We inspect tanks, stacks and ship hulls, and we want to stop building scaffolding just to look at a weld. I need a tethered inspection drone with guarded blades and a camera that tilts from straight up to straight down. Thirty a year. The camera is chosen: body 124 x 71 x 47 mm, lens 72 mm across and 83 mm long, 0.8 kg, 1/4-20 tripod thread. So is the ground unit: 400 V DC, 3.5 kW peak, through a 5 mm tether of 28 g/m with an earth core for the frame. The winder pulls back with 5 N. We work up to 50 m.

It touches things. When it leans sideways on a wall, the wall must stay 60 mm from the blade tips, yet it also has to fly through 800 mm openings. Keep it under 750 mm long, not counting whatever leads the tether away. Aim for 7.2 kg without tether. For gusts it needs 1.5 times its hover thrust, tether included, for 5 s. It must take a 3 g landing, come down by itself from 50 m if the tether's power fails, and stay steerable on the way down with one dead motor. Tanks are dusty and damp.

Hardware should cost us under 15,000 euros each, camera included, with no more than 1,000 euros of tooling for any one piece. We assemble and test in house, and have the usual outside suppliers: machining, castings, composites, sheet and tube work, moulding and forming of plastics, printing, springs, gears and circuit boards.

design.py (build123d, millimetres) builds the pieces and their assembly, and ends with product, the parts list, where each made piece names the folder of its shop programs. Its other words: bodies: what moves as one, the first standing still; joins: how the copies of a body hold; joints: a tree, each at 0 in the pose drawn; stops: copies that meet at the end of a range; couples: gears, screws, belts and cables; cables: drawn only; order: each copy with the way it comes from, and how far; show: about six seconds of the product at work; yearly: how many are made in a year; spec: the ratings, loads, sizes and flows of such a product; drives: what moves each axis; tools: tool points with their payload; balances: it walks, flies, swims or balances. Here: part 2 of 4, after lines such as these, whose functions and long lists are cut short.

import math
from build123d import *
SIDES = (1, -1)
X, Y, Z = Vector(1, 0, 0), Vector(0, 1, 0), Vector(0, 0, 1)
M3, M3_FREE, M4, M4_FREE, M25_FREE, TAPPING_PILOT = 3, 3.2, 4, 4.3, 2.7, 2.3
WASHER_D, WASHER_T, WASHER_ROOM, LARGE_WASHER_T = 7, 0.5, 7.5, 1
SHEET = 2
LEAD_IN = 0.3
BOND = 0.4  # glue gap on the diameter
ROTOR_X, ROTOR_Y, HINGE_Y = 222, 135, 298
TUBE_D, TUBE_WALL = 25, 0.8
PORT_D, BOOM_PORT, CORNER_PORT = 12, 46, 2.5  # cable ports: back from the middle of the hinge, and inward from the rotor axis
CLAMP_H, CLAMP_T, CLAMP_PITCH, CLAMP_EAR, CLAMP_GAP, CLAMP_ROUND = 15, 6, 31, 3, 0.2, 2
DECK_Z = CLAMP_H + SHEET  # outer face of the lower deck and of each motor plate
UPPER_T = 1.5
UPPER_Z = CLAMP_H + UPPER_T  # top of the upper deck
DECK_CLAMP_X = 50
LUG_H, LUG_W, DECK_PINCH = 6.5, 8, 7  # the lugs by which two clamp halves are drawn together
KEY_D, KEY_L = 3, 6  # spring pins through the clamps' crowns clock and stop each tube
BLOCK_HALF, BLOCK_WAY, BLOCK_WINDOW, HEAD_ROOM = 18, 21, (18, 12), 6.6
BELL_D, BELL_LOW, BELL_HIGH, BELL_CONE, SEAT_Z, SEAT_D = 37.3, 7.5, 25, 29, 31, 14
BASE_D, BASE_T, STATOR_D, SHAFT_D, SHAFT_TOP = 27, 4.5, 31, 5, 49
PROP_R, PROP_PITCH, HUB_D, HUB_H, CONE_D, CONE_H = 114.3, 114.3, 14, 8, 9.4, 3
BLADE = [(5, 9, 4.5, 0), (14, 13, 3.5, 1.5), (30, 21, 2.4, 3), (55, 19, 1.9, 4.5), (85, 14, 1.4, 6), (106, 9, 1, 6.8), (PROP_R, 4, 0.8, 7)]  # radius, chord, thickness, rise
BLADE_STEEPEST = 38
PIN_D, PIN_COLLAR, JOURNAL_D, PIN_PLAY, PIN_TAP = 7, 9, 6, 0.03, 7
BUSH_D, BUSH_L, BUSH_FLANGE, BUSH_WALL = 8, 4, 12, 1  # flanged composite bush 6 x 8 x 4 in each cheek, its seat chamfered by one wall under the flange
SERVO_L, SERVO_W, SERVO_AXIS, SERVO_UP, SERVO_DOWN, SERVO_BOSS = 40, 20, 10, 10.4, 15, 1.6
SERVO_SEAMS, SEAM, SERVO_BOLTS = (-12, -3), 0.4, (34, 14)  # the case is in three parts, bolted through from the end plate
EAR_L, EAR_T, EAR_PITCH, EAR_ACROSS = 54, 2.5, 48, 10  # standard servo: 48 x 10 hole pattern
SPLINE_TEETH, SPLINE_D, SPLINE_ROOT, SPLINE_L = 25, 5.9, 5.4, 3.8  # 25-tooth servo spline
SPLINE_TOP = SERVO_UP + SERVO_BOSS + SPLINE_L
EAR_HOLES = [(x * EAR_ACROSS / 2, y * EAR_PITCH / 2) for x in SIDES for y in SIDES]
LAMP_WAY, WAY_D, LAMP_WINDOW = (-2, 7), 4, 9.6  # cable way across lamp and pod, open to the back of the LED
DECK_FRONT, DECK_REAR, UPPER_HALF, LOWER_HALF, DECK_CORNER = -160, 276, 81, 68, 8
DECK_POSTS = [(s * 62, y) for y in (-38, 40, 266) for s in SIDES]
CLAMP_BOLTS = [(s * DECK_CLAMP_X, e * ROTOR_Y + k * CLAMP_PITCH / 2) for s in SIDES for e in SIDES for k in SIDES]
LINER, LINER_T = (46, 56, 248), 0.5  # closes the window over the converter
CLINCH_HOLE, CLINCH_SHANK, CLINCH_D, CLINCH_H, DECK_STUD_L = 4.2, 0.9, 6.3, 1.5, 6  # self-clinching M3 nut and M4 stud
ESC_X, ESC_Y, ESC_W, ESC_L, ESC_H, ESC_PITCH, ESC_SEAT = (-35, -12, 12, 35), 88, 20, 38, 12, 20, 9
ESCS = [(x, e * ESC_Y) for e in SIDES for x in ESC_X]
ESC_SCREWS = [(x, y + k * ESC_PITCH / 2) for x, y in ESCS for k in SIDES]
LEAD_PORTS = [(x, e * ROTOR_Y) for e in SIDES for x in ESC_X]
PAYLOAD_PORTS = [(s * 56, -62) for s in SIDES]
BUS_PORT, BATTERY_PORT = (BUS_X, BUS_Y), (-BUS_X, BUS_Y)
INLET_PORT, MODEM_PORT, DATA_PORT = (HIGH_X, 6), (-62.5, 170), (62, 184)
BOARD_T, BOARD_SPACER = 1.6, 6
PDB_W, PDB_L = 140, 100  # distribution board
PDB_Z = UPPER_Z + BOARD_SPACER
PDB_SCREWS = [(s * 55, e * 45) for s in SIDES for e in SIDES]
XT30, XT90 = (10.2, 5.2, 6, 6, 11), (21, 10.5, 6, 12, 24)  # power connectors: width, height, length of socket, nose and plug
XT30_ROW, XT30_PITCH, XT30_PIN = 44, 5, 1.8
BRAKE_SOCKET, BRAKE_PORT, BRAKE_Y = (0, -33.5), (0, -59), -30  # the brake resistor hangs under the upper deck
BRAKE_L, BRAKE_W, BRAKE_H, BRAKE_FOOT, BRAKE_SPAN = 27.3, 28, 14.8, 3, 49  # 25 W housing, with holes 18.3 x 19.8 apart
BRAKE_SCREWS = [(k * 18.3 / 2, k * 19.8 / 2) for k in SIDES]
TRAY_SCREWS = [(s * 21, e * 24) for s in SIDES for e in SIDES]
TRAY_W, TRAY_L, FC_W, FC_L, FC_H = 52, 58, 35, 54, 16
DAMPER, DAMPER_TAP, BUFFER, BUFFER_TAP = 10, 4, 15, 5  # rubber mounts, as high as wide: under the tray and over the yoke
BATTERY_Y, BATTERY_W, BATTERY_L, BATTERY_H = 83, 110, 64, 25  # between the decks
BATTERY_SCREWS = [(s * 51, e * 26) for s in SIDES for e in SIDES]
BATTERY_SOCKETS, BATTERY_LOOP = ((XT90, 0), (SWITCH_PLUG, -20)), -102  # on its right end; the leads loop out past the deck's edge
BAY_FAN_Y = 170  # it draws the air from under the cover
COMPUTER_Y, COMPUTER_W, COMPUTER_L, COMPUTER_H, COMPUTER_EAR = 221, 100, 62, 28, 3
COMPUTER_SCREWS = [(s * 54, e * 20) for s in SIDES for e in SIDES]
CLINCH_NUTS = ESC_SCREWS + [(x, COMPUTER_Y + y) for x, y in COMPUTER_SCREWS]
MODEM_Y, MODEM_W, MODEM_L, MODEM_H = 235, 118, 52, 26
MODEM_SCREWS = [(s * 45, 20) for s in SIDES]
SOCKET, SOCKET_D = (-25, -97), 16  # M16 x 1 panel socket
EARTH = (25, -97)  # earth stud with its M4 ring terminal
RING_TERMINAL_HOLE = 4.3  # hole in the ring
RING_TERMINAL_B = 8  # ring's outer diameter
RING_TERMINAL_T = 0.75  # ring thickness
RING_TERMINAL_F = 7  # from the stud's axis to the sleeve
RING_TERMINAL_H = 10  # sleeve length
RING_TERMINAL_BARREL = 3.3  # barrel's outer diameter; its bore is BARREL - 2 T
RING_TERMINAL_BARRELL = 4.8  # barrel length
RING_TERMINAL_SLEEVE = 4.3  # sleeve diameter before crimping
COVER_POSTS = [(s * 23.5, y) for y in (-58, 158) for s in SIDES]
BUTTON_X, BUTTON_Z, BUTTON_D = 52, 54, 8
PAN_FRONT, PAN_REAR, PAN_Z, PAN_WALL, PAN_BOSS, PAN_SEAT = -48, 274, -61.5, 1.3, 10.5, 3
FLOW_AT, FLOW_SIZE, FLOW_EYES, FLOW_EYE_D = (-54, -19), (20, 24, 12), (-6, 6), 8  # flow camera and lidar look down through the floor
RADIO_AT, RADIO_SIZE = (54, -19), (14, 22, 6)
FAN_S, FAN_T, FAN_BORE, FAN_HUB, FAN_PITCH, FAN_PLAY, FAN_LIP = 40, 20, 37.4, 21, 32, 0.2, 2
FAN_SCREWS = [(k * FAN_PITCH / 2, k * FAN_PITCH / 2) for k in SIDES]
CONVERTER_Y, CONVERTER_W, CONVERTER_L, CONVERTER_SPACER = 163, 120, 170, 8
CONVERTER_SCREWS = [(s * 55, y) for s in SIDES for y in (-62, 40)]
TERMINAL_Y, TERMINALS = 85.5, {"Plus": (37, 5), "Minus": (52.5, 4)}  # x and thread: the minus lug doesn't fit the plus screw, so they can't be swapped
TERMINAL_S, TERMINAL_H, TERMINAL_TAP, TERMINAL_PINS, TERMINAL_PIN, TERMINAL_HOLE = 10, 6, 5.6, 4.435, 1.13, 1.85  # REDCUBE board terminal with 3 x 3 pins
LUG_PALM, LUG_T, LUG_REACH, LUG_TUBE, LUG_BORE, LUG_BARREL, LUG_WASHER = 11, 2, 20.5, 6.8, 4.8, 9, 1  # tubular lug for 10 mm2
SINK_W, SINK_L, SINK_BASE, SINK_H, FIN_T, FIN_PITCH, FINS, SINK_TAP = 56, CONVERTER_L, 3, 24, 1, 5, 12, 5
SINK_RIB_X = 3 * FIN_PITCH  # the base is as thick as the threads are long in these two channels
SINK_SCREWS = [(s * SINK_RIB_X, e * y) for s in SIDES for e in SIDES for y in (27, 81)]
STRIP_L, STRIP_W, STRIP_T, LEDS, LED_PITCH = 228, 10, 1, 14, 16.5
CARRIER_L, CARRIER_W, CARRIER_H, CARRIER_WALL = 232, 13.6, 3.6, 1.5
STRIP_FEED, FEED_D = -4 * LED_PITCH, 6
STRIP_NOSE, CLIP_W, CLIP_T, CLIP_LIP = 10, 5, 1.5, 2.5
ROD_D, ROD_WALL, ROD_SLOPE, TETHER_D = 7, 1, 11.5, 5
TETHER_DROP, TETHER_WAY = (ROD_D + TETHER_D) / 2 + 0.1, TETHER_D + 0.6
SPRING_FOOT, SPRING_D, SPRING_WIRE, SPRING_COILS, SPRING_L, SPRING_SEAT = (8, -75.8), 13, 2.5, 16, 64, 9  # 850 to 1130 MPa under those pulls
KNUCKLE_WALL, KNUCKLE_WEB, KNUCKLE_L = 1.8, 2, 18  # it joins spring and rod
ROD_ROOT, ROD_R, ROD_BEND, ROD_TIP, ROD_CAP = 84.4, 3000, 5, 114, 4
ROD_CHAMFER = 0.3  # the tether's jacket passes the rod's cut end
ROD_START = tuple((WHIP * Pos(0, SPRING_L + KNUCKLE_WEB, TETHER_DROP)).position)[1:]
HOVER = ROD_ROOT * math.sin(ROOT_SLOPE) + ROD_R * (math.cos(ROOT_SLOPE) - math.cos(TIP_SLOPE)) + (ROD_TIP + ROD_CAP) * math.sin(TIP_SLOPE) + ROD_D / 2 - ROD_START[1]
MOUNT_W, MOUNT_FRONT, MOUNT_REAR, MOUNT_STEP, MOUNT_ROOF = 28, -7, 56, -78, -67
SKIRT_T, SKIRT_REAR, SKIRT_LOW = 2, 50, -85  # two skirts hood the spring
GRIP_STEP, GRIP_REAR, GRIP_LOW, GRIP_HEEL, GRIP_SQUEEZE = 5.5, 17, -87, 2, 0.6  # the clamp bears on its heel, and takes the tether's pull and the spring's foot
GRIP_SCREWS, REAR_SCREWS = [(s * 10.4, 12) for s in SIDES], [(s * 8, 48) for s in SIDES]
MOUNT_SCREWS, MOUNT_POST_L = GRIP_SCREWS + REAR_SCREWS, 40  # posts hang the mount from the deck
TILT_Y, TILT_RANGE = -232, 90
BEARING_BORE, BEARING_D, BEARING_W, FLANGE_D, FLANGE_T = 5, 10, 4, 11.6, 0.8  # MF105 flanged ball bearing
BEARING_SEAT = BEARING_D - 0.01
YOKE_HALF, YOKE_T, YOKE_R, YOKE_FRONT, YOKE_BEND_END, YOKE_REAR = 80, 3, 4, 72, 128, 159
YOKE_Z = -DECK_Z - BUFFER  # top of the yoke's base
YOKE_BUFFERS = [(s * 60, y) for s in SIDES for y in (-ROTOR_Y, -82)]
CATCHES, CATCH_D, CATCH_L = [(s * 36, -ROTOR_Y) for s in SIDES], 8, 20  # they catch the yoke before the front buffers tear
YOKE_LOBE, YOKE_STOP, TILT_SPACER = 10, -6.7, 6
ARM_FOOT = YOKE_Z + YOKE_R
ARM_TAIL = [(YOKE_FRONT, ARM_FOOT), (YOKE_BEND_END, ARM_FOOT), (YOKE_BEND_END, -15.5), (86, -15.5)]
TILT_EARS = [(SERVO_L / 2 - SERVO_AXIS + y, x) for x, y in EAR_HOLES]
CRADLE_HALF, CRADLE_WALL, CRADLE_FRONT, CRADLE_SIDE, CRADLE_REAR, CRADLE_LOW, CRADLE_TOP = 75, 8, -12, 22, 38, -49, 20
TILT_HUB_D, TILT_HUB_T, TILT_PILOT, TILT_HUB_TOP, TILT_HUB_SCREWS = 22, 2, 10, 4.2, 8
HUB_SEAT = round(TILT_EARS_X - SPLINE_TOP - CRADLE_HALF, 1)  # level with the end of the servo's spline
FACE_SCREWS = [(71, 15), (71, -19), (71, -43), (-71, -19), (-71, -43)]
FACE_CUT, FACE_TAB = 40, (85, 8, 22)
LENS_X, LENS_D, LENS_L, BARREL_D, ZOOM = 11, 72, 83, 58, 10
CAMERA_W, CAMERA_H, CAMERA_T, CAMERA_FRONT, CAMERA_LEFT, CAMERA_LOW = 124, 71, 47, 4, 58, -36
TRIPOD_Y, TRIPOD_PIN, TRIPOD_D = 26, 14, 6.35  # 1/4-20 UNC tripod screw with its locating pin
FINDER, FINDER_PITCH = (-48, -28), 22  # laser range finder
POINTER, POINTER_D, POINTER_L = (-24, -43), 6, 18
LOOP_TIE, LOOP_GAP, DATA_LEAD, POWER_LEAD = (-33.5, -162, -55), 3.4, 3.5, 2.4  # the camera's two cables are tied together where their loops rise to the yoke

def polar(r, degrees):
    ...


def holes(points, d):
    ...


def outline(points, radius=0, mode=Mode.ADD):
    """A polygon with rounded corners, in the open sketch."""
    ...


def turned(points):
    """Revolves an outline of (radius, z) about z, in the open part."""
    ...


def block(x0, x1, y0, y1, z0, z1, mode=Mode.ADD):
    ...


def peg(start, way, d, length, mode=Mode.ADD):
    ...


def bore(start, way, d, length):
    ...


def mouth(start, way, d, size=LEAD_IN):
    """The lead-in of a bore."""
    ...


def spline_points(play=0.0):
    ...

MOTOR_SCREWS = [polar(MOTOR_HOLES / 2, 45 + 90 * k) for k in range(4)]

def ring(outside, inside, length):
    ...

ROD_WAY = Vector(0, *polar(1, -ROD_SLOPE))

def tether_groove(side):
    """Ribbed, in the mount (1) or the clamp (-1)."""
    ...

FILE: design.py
def make_rod_mount():
    split, step, skirt = SPRING_FOOT[1] + CLAMP_GAP, GRIP_STEP - 0.3, GRIP_REAR + 0.3
    with BuildPart() as mount:
        with BuildSketch(Plane.YZ):
            outline([(MOUNT_FRONT, PAN_Z), (MOUNT_FRONT, split), (step, split), (step, MOUNT_ROOF), (skirt, MOUNT_ROOF), (skirt, SKIRT_LOW),
                     (SKIRT_REAR, SKIRT_LOW), (SKIRT_REAR, MOUNT_STEP), (MOUNT_REAR, MOUNT_STEP), (MOUNT_REAR, PAN_Z)])
        extrude(amount=MOUNT_W / 2, both=True)
        chamfer(mount.edges().filter_by(lambda e: e.center().Z < PAN_Z - 0.1 and abs(e.center().X) > 1), 0.5)
        block(SKIRT_T - MOUNT_W / 2, MOUNT_W / 2 - SKIRT_T, skirt, MOUNT_REAR, SKIRT_LOW, MOUNT_ROOF, Mode.SUBTRACT)
        tether_groove(1)
        for x, y in MOUNT_SCREWS:
            bore((x, y, PAN_Z), -Z, 3.4, PAN_Z - MOUNT_ROOF)
    return mount.part


def make_tether_clamp():
    """The heel, the jaw, and the socket in which the spring's first coils are potted."""
    foot, split, heel, top = Vector(0, *SPRING_FOOT), SPRING_FOOT[1] - CLAMP_GAP, SPRING_FOOT[1] + CLAMP_GAP, MOUNT_ROOF - 3 * CLAMP_GAP
    with BuildPart() as clamp:
        with BuildSketch(Plane.YZ):
            outline([(MOUNT_FRONT, GRIP_LOW), (GRIP_REAR, GRIP_LOW), (GRIP_REAR, top), (GRIP_STEP, top), (GRIP_STEP, split), (MOUNT_FRONT + GRIP_HEEL, split), (MOUNT_FRONT + GRIP_HEEL, heel), (MOUNT_FRONT, heel)])
        extrude(amount=MOUNT_W / 2, both=True)
        chamfer(clamp.edges().group_by(Axis.Z)[0], 0.5)
        tether_groove(-1)
        bore(foot, ROD_WAY, SPRING_D + BOND, 2 * SPRING_SEAT)
        bore((0, GRIP_STEP, foot.Z), Y, TETHER_WAY, SPRING_SEAT)
        mouth((0, GRIP_STEP, foot.Z), Y, TETHER_WAY)
        for x, y in GRIP_SCREWS:
            bore((x, y, GRIP_LOW), Z, 3.4, top - GRIP_LOW)
    return clamp.part


def make_rod_knuckle():
    """At the spring's end, with the tether along y and the rod above it."""
    wide, narrow = ((d + BOND) / 2 + KNUCKLE_WALL for d in (SPRING_D, ROD_D))
    top = TETHER_DROP + narrow
    with BuildPart() as knuckle:
        for y, r, high in ((-SPRING_SEAT, wide, wide + 0.5), (KNUCKLE_WEB, wide, top), (KNUCKLE_L, narrow, top)):
            with BuildSketch(Plane.XZ.offset(-y)):
                with Locations((0, (high - r) / 2)):
                    SlotOverall(high + r, 2 * r, rotation=90)
        loft(ruled=True)
        bore((0, 0, 0), -Y, SPRING_D + BOND, SPRING_SEAT)
        mouth((0, -SPRING_SEAT, 0), Y, SPRING_D + BOND)
        bore((0, KNUCKLE_WEB, TETHER_DROP), Y, ROD_D + BOND, KNUCKLE_L)
        mouth((0, KNUCKLE_L, TETHER_DROP), -Y, ROD_D + BOND)
        bore((0, 0, 0), Y, TETHER_WAY, KNUCKLE_L)
        for y, way in ((0, Y), (KNUCKLE_L, -Y)):
            mouth((0, y, 0), way, TETHER_WAY, 1)
        block(-TETHER_WAY / 3, TETHER_WAY / 3, KNUCKLE_WEB, KNUCKLE_L, 0, TETHER_DROP, Mode.SUBTRACT)
    return knuckle.part


def make_rod_spring():
    return ring(SPRING_D, SPRING_D - 2 * SPRING_WIRE, SPRING_L)


def make_rod_tip():
    spigot = ROD_D / 2 - ROD_WALL - BOND / 2
    with BuildPart() as tip:
        turned([(0, -8), (spigot - 0.5, -8), (spigot, -7.5), (spigot, 0), (ROD_D / 2, 0), (ROD_D / 2, ROD_CAP), (0, ROD_CAP)])
        with Locations((0, 0, ROD_CAP)):
            Sphere(ROD_D / 2, arc_size1=0, align=(Align.CENTER, Align.CENTER, Align.MIN))
    return tip.part


def rod_path():
    with BuildLine(Plane.YZ) as path:
        root = PolarLine(ROD_START, ROD_ROOT, -ROD_SLOPE)
        bow = JernArc(root @ 1, root % 1, ROD_R, -ROD_BEND)
        PolarLine(bow @ 1, ROD_TIP, -ROD_SLOPE - ROD_BEND)
    return path.wire()


def make_tether_rod():
    with BuildPart() as rod:
        with BuildSketch(Plane((0, *ROD_START), z_dir=ROD_WAY)):
            Circle(ROD_D / 2)
            Circle(ROD_D / 2 - ROD_WALL, mode=Mode.SUBTRACT)
        sweep(path=rod_path())
        chamfer([end.outer_wire().edge() for end in rod.faces().filter_by(GeomType.PLANE)], ROD_CHAMFER)
    return rod.part


def sink_section():
    points = [(SINK_W / 2, 0), (-SINK_W / 2, 0)]
    for k in range(FINS):
        left = -SINK_W / 2 + k * FIN_PITCH
        points += [(left, SINK_H), (left + FIN_T, SINK_H)]
        if k < FINS - 1:
            base = SINK_TAP if abs(left + (FIN_T + FIN_PITCH) / 2) == SINK_RIB_X else SINK_BASE
            points += [(left + FIN_T, base), (left + FIN_PITCH, base)]
    return points


def make_heat_sink():
    with BuildPart() as sink:
        with BuildSketch(Plane.XZ):
            outline(sink_section())
        extrude(amount=SINK_L / 2, both=True)
        for x, y in SINK_SCREWS:
            bore((x, y, 0), Z, M3, SINK_TAP)
    return sink.part


def bare_board(width, length, screws=(), pins=(), pin=XT30_PIN, thickness=BOARD_T):
    with BuildPart() as board:
        with BuildSketch():
            Rectangle(width, length)
            if screws:
                holes(screws, M3_FREE)
            if pins:
                holes(pins, pin)
        extrude(amount=thickness)
    return board.part


def make_converter_board():
    pins = [(i * TERMINAL_PINS - x, j * TERMINAL_PINS + TERMINAL_Y - CONVERTER_Y) for x, _ in TERMINALS.values() for i in (-1, 0, 1) for j in (-1, 0, 1)]
    return bare_board(CONVERTER_W, CONVERTER_L, CONVERTER_SCREWS + SINK_SCREWS, pins, TERMINAL_HOLE)


def make_distribution_board():
    sockets = [(x, e * XT30_ROW) for x in ESC_X for e in SIDES] + [BRAKE_SOCKET]
    return bare_board(PDB_W, PDB_L, TRAY_SCREWS + PDB_SCREWS, [(x + k * XT30_PITCH / 2, y) for x, y in sockets for k in SIDES])


def make_led_strip():
    return bare_board(STRIP_L, STRIP_W, thickness=STRIP_T)


CARRIER_SECTION = [(k * y, z) for k in SIDES for y, z in [(CARRIER_W / 2, 0), (CARRIER_W / 2, CARRIER_H), (CARRIER_W / 2 - CARRIER_WALL, CARRIER_H), (CARRIER_W / 2 - CARRIER_WALL, CARRIER_WALL)][::k]]


def make_led_carrier():
    with BuildPart() as carrier:
        with BuildSketch(Plane.YZ):
            outline(CARRIER_SECTION)
        extrude(amount=CARRIER_L / 2, both=True)
        bore((STRIP_FEED, 0, 0), Z, FEED_D, CARRIER_WALL)  # for the leads
    return carrier.part


def make_strip_clip():
    """It hooks over the top edge of an upper light."""
    edge = CARRIER_W / 2
    with BuildPart() as clip:
        block(-CLIP_W / 2, CLIP_W / 2, edge - CLIP_LIP, edge + CLIP_T, 0.2, CARRIER_H + CLIP_T)
        block(-CLIP_W / 2, CLIP_W / 2, 0, edge, 0, CARRIER_H, Mode.SUBTRACT)
    return clip.part


def make_controller_tray():
    with BuildPart() as tray:
        with BuildSketch():
            RectangleRounded(TRAY_W, TRAY_L, 5)
            RectangleRounded(FC_W - 14, FC_L - 18, 4, mode=Mode.SUBTRACT)
            holes(TRAY_SCREWS, M3_FREE)
        extrude(amount=SHEET / 2, both=True)
    return tray.part


# ---- Gimbal

def yoke_base_sketch():
    edge, rear = YOKE_HALF - YOKE_R, LOWER_HALF + 1
    half = [(edge, YOKE_FRONT), (edge, YOKE_BEND_END), (rear, YOKE_BEND_END), (rear, YOKE_REAR), (44, YOKE_REAR), (40, YOKE_BEND_END - 12)]
    with BuildSketch() as base:
        outline(half + [(-x, y) for x, y in reversed(half)])
        fillet(base.vertices().filter_by(lambda v: abs(v.X) < edge - 1), 4)
        holes([(x, y - TILT_Y) for x, y in YOKE_BUFFERS], M4_FREE)
        holes([(x, y - TILT_Y) for x, y in CATCHES], CATCH_D + 2)
    return base.sketch


def yoke_arm_sketch(side, seat=BEARING_SEAT):
    """The left arm holds the bearing and stops the cradle plate's tab; the right arm holds the servo."""
    with BuildSketch() as arm:
        if side > 0:
            outline([(0, YOKE_LOBE), (YOKE_STOP, 0), (YOKE_STOP, -17), *ARM_TAIL, (48, YOKE_LOBE)])
            Circle(YOKE_LOBE)
            holes([(0, 0)], seat)
            outline([(18, 2), (18, -11), (62, -14), (44, 2)], 3, Mode.SUBTRACT)
        else:
            outline([(-19, 16), (-19, -16), *ARM_TAIL, (44, 16)])
            fillet(arm.vertices().filter_by(lambda v: v.X < 50), 4)
            with Locations((SERVO_L / 2 - SERVO_AXIS, 0)):
                RectangleRounded(SERVO_L + 0.6, SERVO_W + 0.6, 1, mode=Mode.SUBTRACT)
            holes(TILT_EARS, M3_FREE)
    return arm.sketch


def make_yoke():
    with BuildPart() as yoke:
        extrude(Plane.XY.offset(YOKE_Z) * yoke_base_sketch(), YOKE_T, -Z)
        for s in SIDES:
            with BuildSketch(Plane.XZ.offset(-YOKE_FRONT)):
                with Locations((s * (YOKE_HALF - YOKE_R), ARM_FOOT)):
                    Circle(YOKE_R + YOKE_T)
                    Circle(YOKE_R, mode=Mode.SUBTRACT)
                    Rectangle(10, 10, align=(Align.MIN if s > 0 else Align.MAX, Align.MAX), mode=Mode.INTERSECT)
            extrude(amount=YOKE_BEND_END - YOKE_FRONT, dir=Y)
            extrude(Plane.YZ.offset(s * YOKE_HALF) * yoke_arm_sketch(s), YOKE_T, s * X)
    return yoke.part


HUB_SCREWS = [polar(TILT_HUB_SCREWS, 90 + 120 * k) for k in range(3)]
TRIPOD_SEAT = CAMERA_LOW - 6


def make_cradle():
    inner = CRADLE_HALF - CRADLE_WALL
    with BuildPart() as cradle:
        with BuildSketch(Plane.YZ):
            outline([(CRADLE_FRONT, CRADLE_LOW), (CRADLE_REAR - 6, CRADLE_LOW), (CRADLE_REAR, CRADLE_LOW + 6), (CRADLE_REAR, CAMERA_LOW), (CRADLE_SIDE, -22), (CRADLE_SIDE, 6), (8, CRADLE_TOP), (CRADLE_FRONT, CRADLE_TOP)])
        extrude(amount=CRADLE_HALF, both=True)
        block(-inner, inner, CRADLE_FRONT, CRADLE_REAR, CAMERA_LOW, CRADLE_TOP, Mode.SUBTRACT)
        bore((LENS_X, CRADLE_FRONT, 0), Y, 2 * FACE_CUT - 2, CAMERA_FRONT - CRADLE_FRONT)
        for x0, x1 in ((-inner + 3, -32), (26, inner - 3)):  # pockets in the underside
            block(x0, x1, CRADLE_FRONT + 4, CRADLE_REAR - 9, CRADLE_LOW, CAMERA_LOW - 3, Mode.SUBTRACT)
        bore((LENS_X, TRIPOD_Y, CRADLE_LOW), Z, TRIPOD_D + 0.35, -CRADLE_LOW)
        bore((LENS_X, TRIPOD_Y, CRADLE_LOW), Z, 14, TRIPOD_SEAT - CRADLE_LOW)
        peg((LENS_X, TRIPOD_Y - TRIPOD_PIN, CAMERA_LOW), Z, 4.6, 3)
        bore((POINTER[0], CRADLE_FRONT, POINTER[1]), Y, POINTER_D + BOND, POINTER_L - 6)
        bore((POINTER[0], CRADLE_FRONT, POINTER[1]), Y, WAY_D, CRADLE_REAR - CRADLE_FRONT)
        for x, z in FACE_SCREWS:
            bore((x, CRADLE_FRONT, z), Y, TAPPING_PILOT, 9)
        for s in SIDES:
            face = Vector(s * CRADLE_HALF, 0, 0)
            bore(face, -s * X, TILT_PILOT + 0.3, TILT_HUB_T + 0.3)
            bore(face, -s * X, WASHER_ROOM, CRADLE_WALL)
            for y, z in HUB_SCREWS:
                bore(face + (0, y, z), -s * X, 1.7, CRADLE_WALL - 1)
            with BuildSketch(Plane.YZ.offset(s * CRADLE_HALF)):
                with Locations((8, -30), (8, -42)):
                    SlotOverall(16, 6)
            extrude(amount=4, dir=-s * X, mode=Mode.SUBTRACT)
    return cradle.part


FINDER_SCREWS = [(FINDER[0] + k * FINDER_PITCH / 2, FINDER[1] + 3) for k in SIDES]

def make_cradle_plate():
    low, top, (tab, tab_low, tab_high) = CRADLE_LOW - 2, CRADLE_TOP + 5, FACE_TAB
    with BuildPart() as plate:
        with BuildSketch():
            outline([(-CRADLE_HALF, low), (CRADLE_HALF, low), (CRADLE_HALF, tab_low), (tab, tab_low), (tab, tab_high), (CRADLE_HALF, top), (LENS_X + FACE_CUT + 3, top), (LENS_X + FACE_CUT, 0), (LENS_X, -14), (-CRADLE_HALF, -14)], 1.5)
            holes([(LENS_X, 0)], 2 * FACE_CUT - 1)
            holes(FACE_SCREWS + FINDER_SCREWS, M3_FREE)
            holes([POINTER], POINTER_D + 0.6)
        extrude(amount=SHEET / 2, both=True)
    return plate.part


def hub_profile(boss):
    return [(boss / 2 - LEAD_IN, TILT_HUB_TOP), (boss / 2, TILT_HUB_TOP - LEAD_IN), (boss / 2, TILT_HUB_T), (TILT_HUB_D / 2, TILT_HUB_T), (TILT_HUB_D / 2, 0),
            (TILT_PILOT / 2, 0), (TILT_PILOT / 2, LEAD_IN - TILT_HUB_T), (TILT_PILOT / 2 - LEAD_IN, -TILT_HUB_T)]


def make_drive_hub():
    with BuildPart() as hub:
        turned([(0, TILT_HUB_TOP), *hub_profile(TILT_PILOT), (0, -TILT_HUB_T)])
        with BuildSketch():
            outline(spline_points(0.02))
            with Locations(*HUB_SCREWS):
                Circle(1.2)
        extrude(amount=TILT_HUB_TOP, both=True, mode=Mode.SUBTRACT)
        bore((0, 0, HUB_SEAT), -Z, WASHER_ROOM, HUB_SEAT + TILT_HUB_T)
    return hub.part


def make_idle_hub():
    with BuildPart() as hub:
        turned([(2, TILT_HUB_TOP), *hub_profile(PIN_D), (2, -TILT_HUB_T)])
        for x, y in HUB_SCREWS:
            bore((x, y, 0), Z, 2.4, TILT_HUB_T)
    return hub.part


# ---- Bought units

def make_motor_stator():
    with BuildPart() as stator:
        with BuildSketch():
            Circle(BASE_D / 2)
            holes([polar(BASE_D / 2 - 2, 90 * k) for k in range(4)], 10)
            holes(MOTOR_SCREWS, M3)
        extrude(amount=BASE_T)
        peg((0, 0, 0), Z, 11, BELL_HIGH - 1)  # bearing tube
        with BuildSketch(Plane.XY.offset(BELL_LOW - 1.5)):
            Circle(STATOR_D / 2)
            with PolarLocations(STATOR_D / 2 - 2, 12, 15):
                Rectangle(8, 1.2, mode=Mode.SUBTRACT)  # between the twelve coils
        extrude(amount=BELL_HIGH - BELL_LOW)
        bore((0, 0, 0), Z, SHAFT_D + 0.1, BELL_HIGH)
    return stator.part


def make_motor_bell():
    with BuildPart() as bell:
        turned([(0, 1), (SHAFT_D / 2, 1), (SHAFT_D / 2, BELL_HIGH - 0.7), (STATOR_D / 2 + 0.3, BELL_HIGH - 0.7), (STATOR_D / 2 + 0.3, BELL_LOW), (BELL_D / 2, BELL_LOW), (BELL_D / 2, BELL_HIGH),
                (SEAT_D / 2 + 1, BELL_CONE), (SEAT_D / 2, SEAT_Z), (SHAFT_D / 2, SEAT_Z), (SHAFT_D / 2, SHAFT_TOP - 0.5), (SHAFT_D / 2 - 0.5, SHAFT_TOP), (0, SHAFT_TOP)])
        for k in range(6):
            bore((*polar(11.5, 60 * k), BELL_HIGH - 1), Z, 4.6, 6)  # cooling windows
    return bell.part


def make_propeller(anticlockwise):
    """Its thrust is along +z; the sense is as seen from above."""
    with BuildPart() as blade:
        for r, chord, thick, rise in BLADE:
            angle = min(math.degrees(math.atan(PROP_PITCH / (2 * math.pi * r))), BLADE_STEEPEST)
            with BuildSketch(Plane((r, 0, rise), x_dir=(0, *polar(1, 180 - angle)), z_dir=X)):
                Ellipse(chord / 2, thick / 2)
        loft()
    with BuildPart() as prop:
        Cylinder(HUB_D / 2, HUB_H)
        add([blade.part, blade.part.rotate(Axis.Z, 180)])
        Cylinder(SHAFT_D / 2 + 0.02, HUB_H, mode=Mode.SUBTRACT)
        if anticlockwise:
            mirror(about=Plane.XZ, mode=Mode.REPLACE)
    return prop.part


def make_propeller_washer():
    with BuildPart() as washer:
        turned([(SHAFT_D / 2 + 0.05, 0), (HUB_D / 2, 0), (HUB_D / 2, 0.5), (CONE_D / 2, CONE_H), (SHAFT_D / 2 + 0.05, CONE_H)])
    return washer.part


def make_servo_case():
    middle = SERVO_AXIS - SERVO_L / 2
    with BuildPart() as case:
        with BuildSketch(Plane.XY.offset(-SERVO_DOWN)):
            with Locations((middle, 0)):
                RectangleRounded(SERVO_L, SERVO_W, 1.5)
        extrude(amount=SERVO_DOWN + SERVO_UP)
        with BuildSketch(*[Plane.XY.offset(z) for z in SERVO_SEAMS]):
            with Locations((middle, 0)):
                Rectangle(SERVO_L, SERVO_W)
                RectangleRounded(SERVO_L - 2 * SEAM, SERVO_W - 2 * SEAM, 1.5 - SEAM, mode=Mode.SUBTRACT)
        extrude(amount=SEAM, mode=Mode.SUBTRACT)
        with BuildSketch(Plane.XY.offset(-SERVO_DOWN)):
            with Locations((middle, 0)):
                with GridLocations(*SERVO_BOLTS, 2, 2):
                    Circle(2)
                    Circle(1.6, mode=Mode.SUBTRACT)
                    RegularPolygon(0.75, 6, major_radius=False)
        extrude(amount=1, mode=Mode.SUBTRACT)
        with BuildSketch():
            with Locations((middle, 0)):
                RectangleRounded(EAR_L, SERVO_W - 2, 1.5)
            holes([(middle + y, x) for x, y in EAR_HOLES], M3_FREE)
        extrude(amount=EAR_T)
        peg((0, 0, SERVO_UP), Z, 12, SERVO_BOSS)
        bore((0, 0, SERVO_UP + SERVO_BOSS), -Z, SPLINE_D + 0.1, 6)
    return case.part


def make_servo_output():
    with BuildPart() as output:
        peg((0, 0, SPLINE_TOP - SPLINE_L), -Z, SPLINE_D, 5.9)
        with BuildSketch(Plane.XY.offset(SPLINE_TOP)):
            outline(spline_points())
        extrude(amount=-SPLINE_L)
        bore((0, 0, SPLINE_TOP), -Z, M3, 7)
    return output.part


def make_bearing_outer():
    with BuildPart() as outer:
        turned([(4.2, 0), (FLANGE_D / 2, 0), (FLANGE_D / 2, FLANGE_T), (BEARING_D / 2, FLANGE_T), (BEARING_D / 2, BEARING_W), (4.2, BEARING_W), (4.2, BEARING_W - 0.4), (3.35, BEARING_W - 0.4), (3.35, 0.4), (4.2, 0.4)])
    return outer.part


def make_bearing_inner():
    return ring(6.6, BEARING_BORE, BEARING_W)


def make_hoop_bush():
    with BuildPart() as bush:
        turned([(JOURNAL_D / 2, BUSH_WALL - BUSH_L), (BUSH_D / 2 - 0.2, BUSH_WALL - BUSH_L), (BUSH_D / 2, BUSH_WALL - BUSH_L + 0.6), (BUSH_D / 2, -0.5), (BUSH_D / 2 + 0.5, 0),
                (BUSH_FLANGE / 2, 0), (BUSH_FLANGE / 2, BUSH_WALL), (JOURNAL_D / 2 + 0.5, BUSH_WALL), (JOURNAL_D / 2, BUSH_WALL - 0.5)])
    return bush.part


def make_camera_body():
    right, top = CAMERA_LEFT - CAMERA_W, CAMERA_LOW + CAMERA_H
    with BuildPart() as body:
        with BuildSketch(Plane.XY.offset(CAMERA_LOW)):
            outline([(right, CRADLE_FRONT + 3), (right + 28, CRADLE_FRONT + 3), (right + 34, CAMERA_FRONT), (CAMERA_LEFT, CAMERA_FRONT), (CAMERA_LEFT, CAMERA_FRONT + CAMERA_T), (right, CAMERA_FRONT + CAMERA_T)], 6)
        extrude(amount=CAMERA_H - 3)
        chamfer(body.edges().group_by(Axis.Z)[-1], 2)
        for x, y, d in ((right + 16, 3, 9), (right + 14, 34, 18), (right + 38, 30, 18)):  # shutter button and dials
            peg((x, y, top - 3), Z, d, 3)
        block(right + 36, CAMERA_LEFT - 8, CAMERA_FRONT + CAMERA_T - 1, CAMERA_FRONT + CAMERA_T, CAMERA_LOW + 6, top - 18, Mode.SUBTRACT)  # screen
        bore((LENS_X, TRIPOD_Y, CAMERA_LOW), Z, TRIPOD_D, 6.5)
        bore((LENS_X, TRIPOD_Y - TRIPOD_PIN, CAMERA_LOW), Z, 5, 4)
    return body.part


def make_lens():
    r, way = LENS_D / 2, BARREL_D / 2 + 0.1
    grooves = [p for z in (30, 47, 60) for p in ((r, z), (r - 1, z + 0.3), (r - 1, z + 1.7), (r, z + 2))]
    with BuildPart() as lens:
        turned([(0, 0), (r - 6, 0), (r - 6, 12), (r - 3, 17), (r, 26), *grooves, (r, 68), (r - 2, 70), (way, 70), (way, 45 + ZOOM), (way + 2, 45 + ZOOM), (way + 2, 42), (way, 42), (way, 41), (0, 41)])
        with BuildSketch(Plane.YZ.offset(r - 3)):  # focus switch
            with Locations((0, 25)):
                RectangleRounded(13, 8, 2)
        extrude(amount=4.5)
    return lens.part


def make_lens_barrel():
    r = BARREL_D / 2
    with BuildPart() as barrel:
        turned([(0, 42), (r + 2, 42), (r + 2, 45), (r, 45), (r, 71), (r + 5, 72), (r + 5.5, LENS_L - 3), (r + 4, LENS_L), (r - 1, LENS_L), (r - 1.5, LENS_L - 3), (r - 6, LENS_L - 4),
                (r - 6, LENS_L - 5.5), (r - 7.5, LENS_L - 5.5), (r - 7.5, LENS_L - 7), (r - 9, LENS_L - 7), (r - 9, LENS_L - 11), (0, LENS_L - 11)])
    return barrel.part


def make_lens_glass():
    r = BARREL_D / 2 - 9
    with BuildPart() as glass:
        with BuildSketch(Plane.XZ):
            with BuildLine():
                Polyline((0, LENS_L - 4), (0, LENS_L - 11), (r, LENS_L - 11), (r, LENS_L - 8))
                TangentArc((0, LENS_L - 4), (r, LENS_L - 8), tangent=(1, 0))
            make_face()
        revolve(axis=Axis.Z)
    return glass.part


def cased(width, length, height, taps=(), depth=5, fins=0):
    """A cased electronic unit that stands on z = 0, with tapped holes in its underside."""
    with BuildPart() as unit:
        with BuildSketch():
            RectangleRounded(width, length, 2)
        extrude(amount=height)
        if fins:
            with Locations((0, 0, height)):
                with GridLocations(width / (fins + 1), 1, fins, 1):
                    Box(width / (fins + 1) / 2, length - 6, height / 3, mode=Mode.SUBTRACT)
        for x, y in taps:
            bore((x, y, 0), Z, M3, depth)
    return unit.part


FINDER_TAPS = [(x - FINDER[0], z - FINDER[1]) for x, z in FINDER_SCREWS]


def make_speed_controller():
    with BuildPart() as unit:
        add(cased(ESC_W, ESC_L, ESC_H, fins=4))
        for k in SIDES:
            bore((0, k * ESC_PITCH / 2, 0), Z, M3_FREE, ESC_H)
            bore((0, k * ESC_PITCH / 2, ESC_SEAT), Z, HEAD_ROOM, ESC_H)
    return unit.part


def make_payload_computer():
    x, y = COMPUTER_SCREWS[0]
    with BuildPart() as unit:
        add(cased(COMPUTER_W, COMPUTER_L, COMPUTER_H, fins=12))
        with BuildSketch():
            RectangleRounded(2 * x + 8, 2 * y + 8, 3)
            holes(COMPUTER_SCREWS, M3_FREE)
        extrude(amount=COMPUTER_EAR)
    return unit.part


def make_battery():
    """It hangs by four tapped bosses whose tops are at z = 0; its sockets point to the right."""
    with BuildPart() as pack:
        with Locations((0, 0, -CLAMP_H - BATTERY_H / 2)):
            add(cased(BATTERY_W, BATTERY_L, BATTERY_H))
        for x, y in BATTERY_SCREWS:
            peg((x, y, 0), -Z, 7, CLAMP_H)
            bore((x, y, 0), -Z, M3, PIN_TAP)
        for size, y in BATTERY_SOCKETS:
            with Locations(battery_socket(size, y)):
                add(make_power_socket(size))
    return pack.part


def battery_socket(size, y):
    return Location(Plane((-BATTERY_W / 2 - size[2], y, -CLAMP_H), x_dir=Z, z_dir=-X))


def make_brake_resistor():
    with BuildPart() as resistor:
        block(-BRAKE_L / 2, BRAKE_L / 2, -BRAKE_H / 2 + 1.5, BRAKE_H / 2 - 1.5, 0, BRAKE_H)
        chamfer(resistor.edges().filter_by(Axis.X).group_by(Axis.Z)[-1], 3)
        for x, y in BRAKE_SCREWS:
            block(0, math.copysign(BRAKE_L / 2, x), 0, math.copysign(BRAKE_W / 2, y), 0, BRAKE_FOOT)
            bore((x, y, 0), Z, M3_FREE, BRAKE_FOOT)
        peg((-BRAKE_SPAN / 2, 0, BRAKE_H / 2), X, 2, BRAKE_SPAN)
    return resistor.part


def make_flow_sensor():
    with BuildPart() as sensor:
        add(cased(*FLOW_SIZE))
        for y in FLOW_EYES:
            peg((0, y, 0), -Z, FLOW_EYE_D, PAN_WALL)
            bore((0, y, -PAN_WALL), Z, FLOW_EYE_D - 2, 0.5)
    return sensor.part


def make_bus_terminal(d):
    with BuildPart() as terminal:
        block(-TERMINAL_S / 2, TERMINAL_S / 2, -TERMINAL_S / 2, TERMINAL_S / 2, 0, TERMINAL_H)
        with BuildSketch():
            with GridLocations(TERMINAL_PINS, TERMINAL_PINS, 3, 3):
                Rectangle(TERMINAL_PIN, TERMINAL_PIN)
        extrude(amount=-BOARD_T - 0.9)
        bore((0, 0, TERMINAL_H), -Z, d, TERMINAL_TAP)
    return terminal.part


def make_bus_lug(d):
    """Its barrel points along x."""
    with BuildPart() as lug:
        with BuildSketch():
            Circle(LUG_PALM / 2)
            Rectangle(LUG_PALM / 2, LUG_PALM, align=(Align.MIN, Align.CENTER))
            holes([(0, 0)], d + 0.3)
        extrude(amount=LUG_T)
        for x, wide, high, r in ((LUG_PALM / 2, LUG_PALM, LUG_T, 0.4), (LUG_REACH - LUG_BARREL, LUG_TUBE, LUG_TUBE, 3), (LUG_REACH, LUG_TUBE, LUG_TUBE, 3)):
            with BuildSketch(Plane.YZ.offset(x)):
                with Locations((0, high / 2)):
                    RectangleRounded(wide, high, r)
        loft(ruled=True)
        bore((LUG_REACH, 0, LUG_TUBE / 2), -X, LUG_BORE, LUG_BARREL)
    return lug.part


def make_terminal_screw(d):
    """With its captive spring washer."""
    with BuildPart() as screw:
        with Locations((0, 0, LUG_WASHER)):
            add(make_button_screw(d, 8))
        peg((0, 0, 0), Z, 2 * d, LUG_WASHER)
    return screw.part


def make_range_finder():
    with BuildPart() as finder:
        add(cased(32, 18, 14, FINDER_TAPS))
        for k in SIDES:
            bore((k * 7, 0, 14), -Z, 11, 1.5)
    return finder.part


def make_eye(d, length):
    """A round optical module with a recessed window."""
    with BuildPart() as eye:
        turned([(0, 0), (d / 2, 0), (d / 2, length), (d / 2 - 1, length), (d / 2 - 1.8, length - 1), (0, length - 0.2)])
    return eye.part


def make_slab(width, length, thickness):
    with BuildPart() as slab:
        block(-width / 2, width / 2, -length / 2, length / 2, 0, thickness)
    return slab.part


def make_fan_frame():
    with BuildPart() as frame:
        with BuildSketch():
            RectangleRounded(FAN_S, FAN_S, 3.4)
            holes([(0, 0)], FAN_BORE)
            holes([(x * FAN_PITCH / 2, y * FAN_PITCH / 2) for x in SIDES for y in SIDES], 3.5)
        extrude(amount=FAN_T)
        with BuildSketch():
            Circle(FAN_HUB / 2)
            with PolarLocations(14.5, 3, 90):
                Rectangle(10, 3.8)
        extrude(amount=2)
        peg((0, 0, 2), Z, 6, FAN_T - 5)
    return frame.part


def make_fan_rotor():
    with BuildPart() as rotor:
        peg((0, 0, 2.4), Z, FAN_HUB, FAN_T - 3)
        for k in range(7):
            with Locations(Rot(0, 0, 360 / 7 * k) * Pos(13.7, 0, FAN_T / 2 + 2) * Rot(50, 0, 0)):
                Box(8.4, 12, 0.8)
        bore((0, 0, 2.4), Z, 6.1, FAN_T - 5.3)
    return rotor.part


def make_tether_socket():
    with BuildPart() as socket:
        turned([(0, -10), (SOCKET_D / 2, -10), (SOCKET_D / 2, -2), (10.5, -2), (10.5, 0), (SOCKET_D / 2, 0), (SOCKET_D / 2, 8), (6.5, 8), (6.5, 12), (0, 12)])
    return socket.part


def make_tether_plug():
    with BuildPart() as plug:
        turned([(0, -10), (SOCKET_D / 2, -10), (SOCKET_D / 2, -2.5), (10, -2.5), (10, -14), (9, -15), (9, -34), (6, -37), (4, -45), (0, -45)])
    return plug.part


def make_arming_button():
    with BuildPart() as button:
        turned([(0, -12), (BUTTON_D / 2, -12), (BUTTON_D / 2, 0), (6, 0), (5.5, 2), (3, 2), (3, 7), (0, 7)])
    return button.part


def make_grommet(hole, wall=2, sleeve=0):
    """Its small conical lip goes in first, behind a sleeve if it has one."""
    r, face = hole / 2, SHEET / 2
    tail = [(r - 0.2 * wall, -face - wall - sleeve)] if sleeve else []
    with BuildPart() as grommet:
        turned([(r - wall, face + wall), (r + 0.3 * wall, face + wall), (r + 0.75 * wall, face + wall / 2), (r + 0.75 * wall, face), (r, face),
                (r, -face), (r + 0.4 * wall, -face), (r - 0.2 * wall, -face - wall), *tail, (r - wall, -face - wall - sleeve)])
    return grommet.part


def make_tube_grommet():
    """As it sits, bent to the tube, whose axis is y."""
    outer, inner = TUBE_D / 2, TUBE_D / 2 - TUBE_WALL
    with BuildPart() as grommet:
        for d, low, high in ((PORT_D, inner - 1.2, outer + 1.8), (PORT_D + 3, outer, outer + 1.8), (PORT_D + 1, inner - 1.2, inner)):
            with BuildPart():
                peg((0, -d, 0), Y, 2 * high, 2 * d)
                bore((0, -d, 0), Y, 2 * low, 2 * d)
                peg((0, 0, 0), Z, d, TUBE_D, Mode.INTERSECT)
        bore((0, 0, 0), Z, PORT_D - 2, TUBE_D)
    return grommet.part


def make_ring_terminal_terminal():
    with BuildPart() as terminal:
        with BuildSketch():
            Circle(RING_TERMINAL_B / 2)
            with Locations((RING_TERMINAL_F / 2 - 0.1, 0)):
                Rectangle(RING_TERMINAL_F - 0.2, 0.85 * RING_TERMINAL_BARREL)  # the neck, which runs into the barrel
            Circle(RING_TERMINAL_HOLE / 2, mode=Mode.SUBTRACT)
        extrude(amount=RING_TERMINAL_T)
        with BuildSketch(Plane.YZ.offset(RING_TERMINAL_F - 0.8)):
            with Locations((0, RING_TERMINAL_BARREL / 2)):
                Circle(RING_TERMINAL_BARREL / 2)
                Circle(RING_TERMINAL_BARREL / 2 - RING_TERMINAL_T, mode=Mode.SUBTRACT)
        extrude(amount=RING_TERMINAL_BARRELL)
    return terminal.part


def make_ring_terminal_sleeve():
    with BuildPart() as sleeve:
        with BuildSketch(Plane.YZ.offset(RING_TERMINAL_F)):
            with Locations((0, RING_TERMINAL_BARREL / 2)):
                Circle(RING_TERMINAL_SLEEVE / 2)
                Circle(RING_TERMINAL_BARREL / 2 + 0.03, mode=Mode.SUBTRACT)
        extrude(amount=RING_TERMINAL_H)
        fillet(sleeve.edges().filter_by(GeomType.CIRCLE).group_by(Axis.X)[-1].sort_by(SortBy.RADIUS)[-1], 0.2)
    return sleeve.part


def keyed_prism(size, inset, z0, z1, mode=Mode.ADD):
    """The keyed section of an XT connector, from z0 to z1, in the open part."""
    x, y, key = size[0] / 2 - inset, size[1] / 2 - inset, size[1] / 4
    with BuildSketch(Plane.XY.offset(z0)) as section:
        outline([(-x, -y), (x - key, -y), (x, key - y), (x, y - key), (x - key, y), (-x, y)])
    extrude(section.sketch, z1 - z0, Z, mode=mode)


def make_power_socket(size):
    body, nose = size[2:4]
    with BuildPart() as socket:
        keyed_prism(size, 0.8, 0, nose)
        if body:
            keyed_prism(size, 0, -body, 0)
    return socket.part


def make_power_plug(size):
    nose, length = size[3:]
    with BuildPart() as plug:
        keyed_prism(size, 0, 0, length)
        keyed_prism(size, 0.81, 0, nose, Mode.SUBTRACT)
    return plug.part


def make_buffer(size, d, depth):
    with BuildPart() as buffer:
        peg((0, 0, 0), Z, size, size)
        bore((0, 0, 0), Z, d, depth)
        bore((0, 0, size), -Z, d, depth)
    return buffer.part


def make_clinch_nut():
    with BuildPart() as nut:
        turned([(M3 / 2, -CLINCH_SHANK), (CLINCH_HOLE / 2, -CLINCH_SHANK), (CLINCH_HOLE / 2, 0), (CLINCH_D / 2, 0), (CLINCH_D / 2, CLINCH_H), (M3 / 2, CLINCH_H)])
    return nut.part


def make_deck_stud():
    with BuildPart() as stud:
        turned([(0, 0), (M4 / 2, 0), (M4 / 2, DECK_STUD_L - 0.48), (0.38 * M4, DECK_STUD_L), (0, DECK_STUD_L)])
    return stud.part


def make_cable_tie():
    with BuildPart() as tie:
        with BuildSketch():
            with Locations((0, -TETHER_DROP / 2 + 0.5)):
                SlotCenterToCenter(TETHER_DROP - 1, ROD_D + 2, rotation=90)
                SlotCenterToCenter(TETHER_DROP - 1, ROD_D, rotation=90, mode=Mode.SUBTRACT)
        extrude(amount=1.25, both=True)
        block(-2.5, 2.5, 1 - TETHER_DROP - ROD_D / 2 - 0.3, -TETHER_DROP - ROD_D / 2 - 3, -2.35, 2.35)  # the head hangs below
    return tie.part


def make_loop_tie():
    inside = DATA_LEAD + 0.8
    with BuildPart() as tie:
        with BuildSketch():
            SlotCenterToCenter(LOOP_GAP, inside + 2)
            SlotCenterToCenter(LOOP_GAP, inside, mode=Mode.SUBTRACT)
        extrude(amount=1.25, both=True)
        block(-2.5, 2.5, -inside / 2 - 0.3, -inside / 2 - 4, -2.35, 2.35)
    return tie.part


def make_screw(d, length, head, high, shoulder=(0, 0)):
    """A button or pan head screw with its socket; shoulder: diameter and length of a plain part under the head."""
    with BuildPart() as screw:
        neck = [(d / 2, -shoulder[1]), (shoulder[0] / 2, -shoulder[1]), (shoulder[0] / 2, 0)] if shoulder[1] else [(d / 2, 0)]
        turned([(0, -length), (d * 0.38, -length), (d / 2, d * 0.12 - length), *neck, (head / 2, 0), (head / 2, high * 0.25), (head * 0.4, high * 0.7), (head * 0.24, high), (0, high)])
        with BuildSketch(Plane.XY.offset(high)):
            RegularPolygon(d / 3, 6, major_radius=False)
        extrude(amount=-high * 0.6, mode=Mode.SUBTRACT)
    return screw.part


def make_button_screw(d, length):
    return make_screw(d, length, 1.9 * d, 0.55 * d)


def make_cap_screw(d, length):
    with BuildPart() as screw:
        turned([(0, -length), (d * 0.38, -length), (d / 2, d * 0.12 - length), (d / 2, 0), (0.75 * d + 0.5, 0), (0.75 * d + 0.5, 0.9 * d), (0.75 * d + 0.25, d), (0, d)])
        with BuildSketch(Plane.XY.offset(d)):
            RegularPolygon(1.25, 6, major_radius=False)
        extrude(amount=-0.55 * d, mode=Mode.SUBTRACT)
    return screw.part


def make_insert():
    with BuildPart() as insert:
        turned([(1.25, 0), (1.75, 0), (1.75, -4), (1.25, -4)])
    return insert.part


def make_nut(d, flats, body, high):
    with BuildPart() as nut:
        with BuildSketch():
            RegularPolygon(flats / 2, 6, major_radius=False)
        extrude(amount=body)
        peg((0, 0, 0), Z, flats * 0.94, high)
        bore((0, 0, 0), Z, d, high)
    return nut.part


# ---- Where each copy goes, and in which order
# Machine screws without a lock nut are set with threadlocker, and gears and idlers are greased

AIR = Pos(0, 0, HOVER)
FLIP = Rot(180, 0, 0)
PLACES, BODIES, JOINS, JOINTS, DRIVES, COUPLES, STOPS = {}, {"frame": []}, [], [], [], [], []
SIDE_NAME, END_NAME, LEVEL_NAME = {1: "left", -1: "right"}, {1: "rear", -1: "front"}, {1: "upper", -1: "lower"}


def frame(origin, x, z):
    return Location(Plane(origin, x_dir=x, z_dir=z))


def at(place, *point):
    return [round(v, 3) for v in (place * Pos(*point)).position]


def along(place, way):
    return [round(v, 5) for v in (place * Pos(way)).position - place.position]


def spots(place, points, z=0, turn=Rot()):
    return [place * Pos(x, y, z) * turn for x, y in points]


def copy(piece, place, body):
    PLACES.setdefault(piece, []).append(place)
    BODIES.setdefault(body, []).append(f"{piece}-{len(PLACES[piece])}")
    return BODIES[body][-1]


def join(how, copies, other):
    JOINS.extend([name, other, how] for name in copies)


class Steps(list):
    """An order of assembly, or of a group that is built aside. A piece comes from its own +z unless a way is given."""

    def __init__(self, body="frame"):
        super().__init__()
        self.body = body

    def put(self, piece, *places, way=None, travel=60, body=None, path=None):
        names = [copy(piece, place, body or self.body) for place in places]
        self.append({"put": names, "path": path} if path else {"put": names, "from": list(way or along(places[0], Z)), "travel": travel})
        return names

    def tie(self, piece, place):
        names = [copy(piece, place, self.body)]
        self.append({"put": names, "in_place": "tied"})
        return names

    def unit(self, parts, way, travel=60):
        names = [copy(piece, place, body or self.body) for piece, place, body in parts]
        self.append({"put": names, "from": list(way), "travel": travel})
        return names

    def fit(self, name, group, way, travel):
        self.extend([{"group": name, "steps": list(group)}, {"put": ["@" + name], "from": list(way), "travel": travel}])


def hinge_joint(name, on, place, axis, **more):
    JOINTS.append({"name": name, "type": "hinge", "on": on, "moves": name, "at": at(place, 0, 0, 0), "axis": list(axis), **more})


def fit_grommets(steps, deck, place, **ports):
    for size, points in ports.items():
        join("snap", steps.put(f"{size.capitalize()} grommet", *spots(place, points, -SHEET / 2), travel=20), deck)


def fit_key(steps, clamp, half):
    """A spring pin through the crown of the clamp half that lies at half, into the tube."""
    join("press", steps.put("Spring pin", half * Pos(0, CLAMP_H - KEY_L) * Rot(-90, 0, 0), travel=20), clamp)


def fit_fan(steps, name, place, way):
    fan = steps.unit([("Fan frame", place, None), ("Fan rotor", place, name)], way)
    hinge_joint(name, "frame", place * Pos(0, 0, FAN_T / 2), along(place, Z))
    DRIVES.append({"joint": name, "by": fan, "rated": 0.001, "peak": 0.002, "speed": 96000})


def fit_clamp(steps, piece, place, pitch, pinch, tube, keyed=False):
    """Closes two halves on a tube that lies along the z of place."""
    halves, names = [place, place * Rot(0, 0, 180)], []
    for half in halves:
        names += steps.put(piece, half, way=along(half, Y), travel=30)
        if keyed and along(half, Y)[2] > 0:
            fit_key(steps, names[-1], half)
    join("clamp", names, tube)
    for half in halves:
        steps.put("Screw M3x12", half * Pos(pitch / 2, LUG_H, pinch) * Rot(-90, 0, 0), travel=30)
    return names


def upper_deck_group():
    """The upper deck with the speed controllers, distribution board, flight controller, computer, fan and brake resistor. All but the last two come off from above."""
    steps, top, under = Steps(), AIR * Pos(0, 0, UPPER_Z), AIR * Pos(0, 0, CLAMP_H)
    deck, = steps.put("Upper deck", top * Pos(0, 0, -UPPER_T / 2))
    join("press", steps.put("Clinch nut", *spots(under, CLINCH_NUTS, turn=FLIP), travel=20), deck)
    fit_grommets(steps, deck, top, split=[BUS_PORT, BATTERY_PORT], large=PAYLOAD_PORTS + [BRAKE_PORT], small=[DATA_PORT], sleeve=LEAD_PORTS)
    steps.put("Deck post", *spots(under, DECK_POSTS, turn=FLIP))
    steps.put("Screw M3x8", *spots(top, DECK_POSTS))
    fan = under * Pos(0, BAY_FAN_Y) * FLIP
    fit_fan(steps, "bay fan", fan * Pos(0, 0, FAN_T) * Rot(0, 180, 0) * Rot(0, 0, 90), -Z)
    steps.put("Screw M3x30", *spots(fan, FAN_SCREWS, -UPPER_T, FLIP))
    steps.put("Lock nut M3", *spots(fan, FAN_SCREWS, FAN_T))
    brake = under * Pos(0, BRAKE_Y) * Rot(0, 180, 0)
    steps.put("Brake resistor", brake)
    steps.put("Screw M3x12", *spots(brake, BRAKE_SCREWS, -UPPER_T, FLIP))
    steps.put("Lock nut M3", *spots(brake, BRAKE_SCREWS, BRAKE_FOOT))
    steps.put("Speed controller", *spots(top, ESCS))
    steps.put("Screw M3x12", *spots(top, ESC_SCREWS, ESC_SEAT))
    steps.put("Spacer 6 threaded", *spots(top, TRAY_SCREWS + PDB_SCREWS))  # with their screws they are fixed studs
    steps.put("Screw M3x14", *spots(under, PDB_SCREWS, turn=FLIP))
    steps.put("Screw M3x12", *spots(under, TRAY_SCREWS, turn=FLIP))
    board, = steps.put("Distribution board", AIR * Pos(0, 0, PDB_Z))
    sockets = [AIR * Pos(x, e * XT30_ROW, PDB_Z + BOARD_T + XT30[2]) for e in SIDES for x in ESC_X]
    sockets.append(AIR * Pos(*BRAKE_SOCKET, PDB_Z + BOARD_T + XT30[2]) * Rot(0, 0, 180))
    join("solder", steps.put("Power socket", *sockets, travel=30), board)
    steps.put("Lock nut M3", *spots(AIR, PDB_SCREWS, PDB_Z + BOARD_T))
    steps.put("Tray damper", *spots(AIR, TRAY_SCREWS, PDB_Z + BOARD_T))
    level = AIR * Pos(0, 0, PDB_Z + BOARD_T + DAMPER + SHEET)
    tray, = steps.put("Controller tray", level * Pos(0, 0, -SHEET / 2))
    steps.put("Screw M3x5", *spots(level, TRAY_SCREWS))
    join("glue", steps.put("Flight controller", level), tray)  # double-sided tape
    steps.put("Power plug", *sockets, travel=30)
    steps.put("Payload computer", top * Pos(0, COMPUTER_Y))
    steps.put("Screw M3x6", *spots(top * Pos(0, COMPUTER_Y), COMPUTER_SCREWS, COMPUTER_EAR))
    steps.put("Cover post", *spots(top, COVER_POSTS))
    steps.put("Screw M3x8", *spots(under, COVER_POSTS, turn=FLIP))
    return steps

def build_decks(steps):
    """Bolts both cross tubes between the decks; gives the tubes by their end of the aircraft."""
    top, under, tubes = AIR * Pos(0, 0, -CLAMP_H), AIR * Pos(0, 0, -DECK_Z), {}
    deck, = steps.put("Lower deck", top * Pos(0, 0, -SHEET / 2))
    join("press", steps.put("Deck stud", *spots(top, YOKE_BUFFERS + CATCHES, turn=FLIP), way=Z, travel=20), deck)
    join("glue", steps.put("Deck liner", under * Pos(0, 0, -LINER_T / 2), way=-Z), deck)
    fit_grommets(steps, deck, top, split=[BUS_PORT], large=PAYLOAD_PORTS, small=[INLET_PORT], tap=[MODEM_PORT, FLOW_AT, RADIO_AT])
    steps.put("Tether socket", under * Pos(SOCKET), way=-Z)
    steps.put("Socket nut", top * Pos(SOCKET))
    steps.put("Screw M4x10", under * Pos(EARTH) * FLIP)  # both decks are left bare under the earth stud and the posts that join them
    steps.put("Large washer M4", top * Pos(EARTH))
    steps.unit([(piece, top * Pos(*EARTH, LARGE_WASHER_T) * Rot(0, 0, 180), None) for piece in ("Ring terminal", "Terminal sleeve")], Z)
    steps.put("Lock nut M4", top * Pos(*EARTH, LARGE_WASHER_T + RING_TERMINAL_T))
    steps.put("Rubber buffer", *spots(under, YOKE_BUFFERS, turn=FLIP))
    steps.put("Catch post", *spots(under, CATCHES, turn=FLIP))
    steps.put("Mount post", *spots(under, MOUNT_SCREWS, turn=FLIP))
    steps.put("Screw M3x8", *spots(top, MOUNT_SCREWS))
    steps.put("Spacer 8 threaded", *spots(under * Pos(0, CONVERTER_Y), CONVERTER_SCREWS, turn=FLIP))
    steps.put("Screw M3x5", *spots(top * Pos(0, CONVERTER_Y), CONVERTER_SCREWS))
    steps.put("Powerline modem", top * Pos(0, MODEM_Y))
    steps.put("Screw M3x6", *spots(under * Pos(0, MODEM_Y), MODEM_SCREWS, turn=FLIP))
    for e in SIDES:
        group = Steps()
        tubes[e], = group.put("Cross tube", AIR * Pos(0, e * ROTOR_Y) * Rot(0, 0, 90 - 90 * e))
        for s in SIDES:
            fit_clamp(group, "Deck clamp", AIR * frame((s * DECK_CLAMP_X, e * ROTOR_Y, 0), Y, s * X), CLAMP_PITCH, DECK_PINCH, tubes[e], keyed=True)
        steps.fit(f"{END_NAME[e]} cross tube", group, Z, 60)
    steps.fit("upper deck", upper_deck_group(), Z, 100)
    steps.put("Cap screw M3x40", *spots(under, CLAMP_BOLTS, turn=FLIP))  # heads below, to keep 5 mm from the converter board
    steps.put("Lock nut M3", *spots(AIR, CLAMP_BOLTS, UPPER_Z))
    return tubes


def fit_battery(steps):
    """It slides in between the decks from the right, and is plugged in from there."""
    place = AIR * Pos(0, BATTERY_Y, CLAMP_H)
    pack, = steps.put("Battery", place, way=-X, travel=150)
    steps.put("Screw M3x8", *spots(place, BATTERY_SCREWS, UPPER_T))
    for piece, socket in zip(("Battery plug", "Switch plug"), BATTERY_SOCKETS):
        join("press", steps.put(piece, place * battery_socket(*socket), travel=25), pack)


def rotor_name(s, e, level):
    return f"{END_NAME[e]} {SIDE_NAME[s]} {LEVEL_NAME[level]} rotor"


def motor_place(s, e, level):
    return AIR * frame((s * ROTOR_X, e * ROTOR_Y, level * DECK_Z), s * X, level * Z)
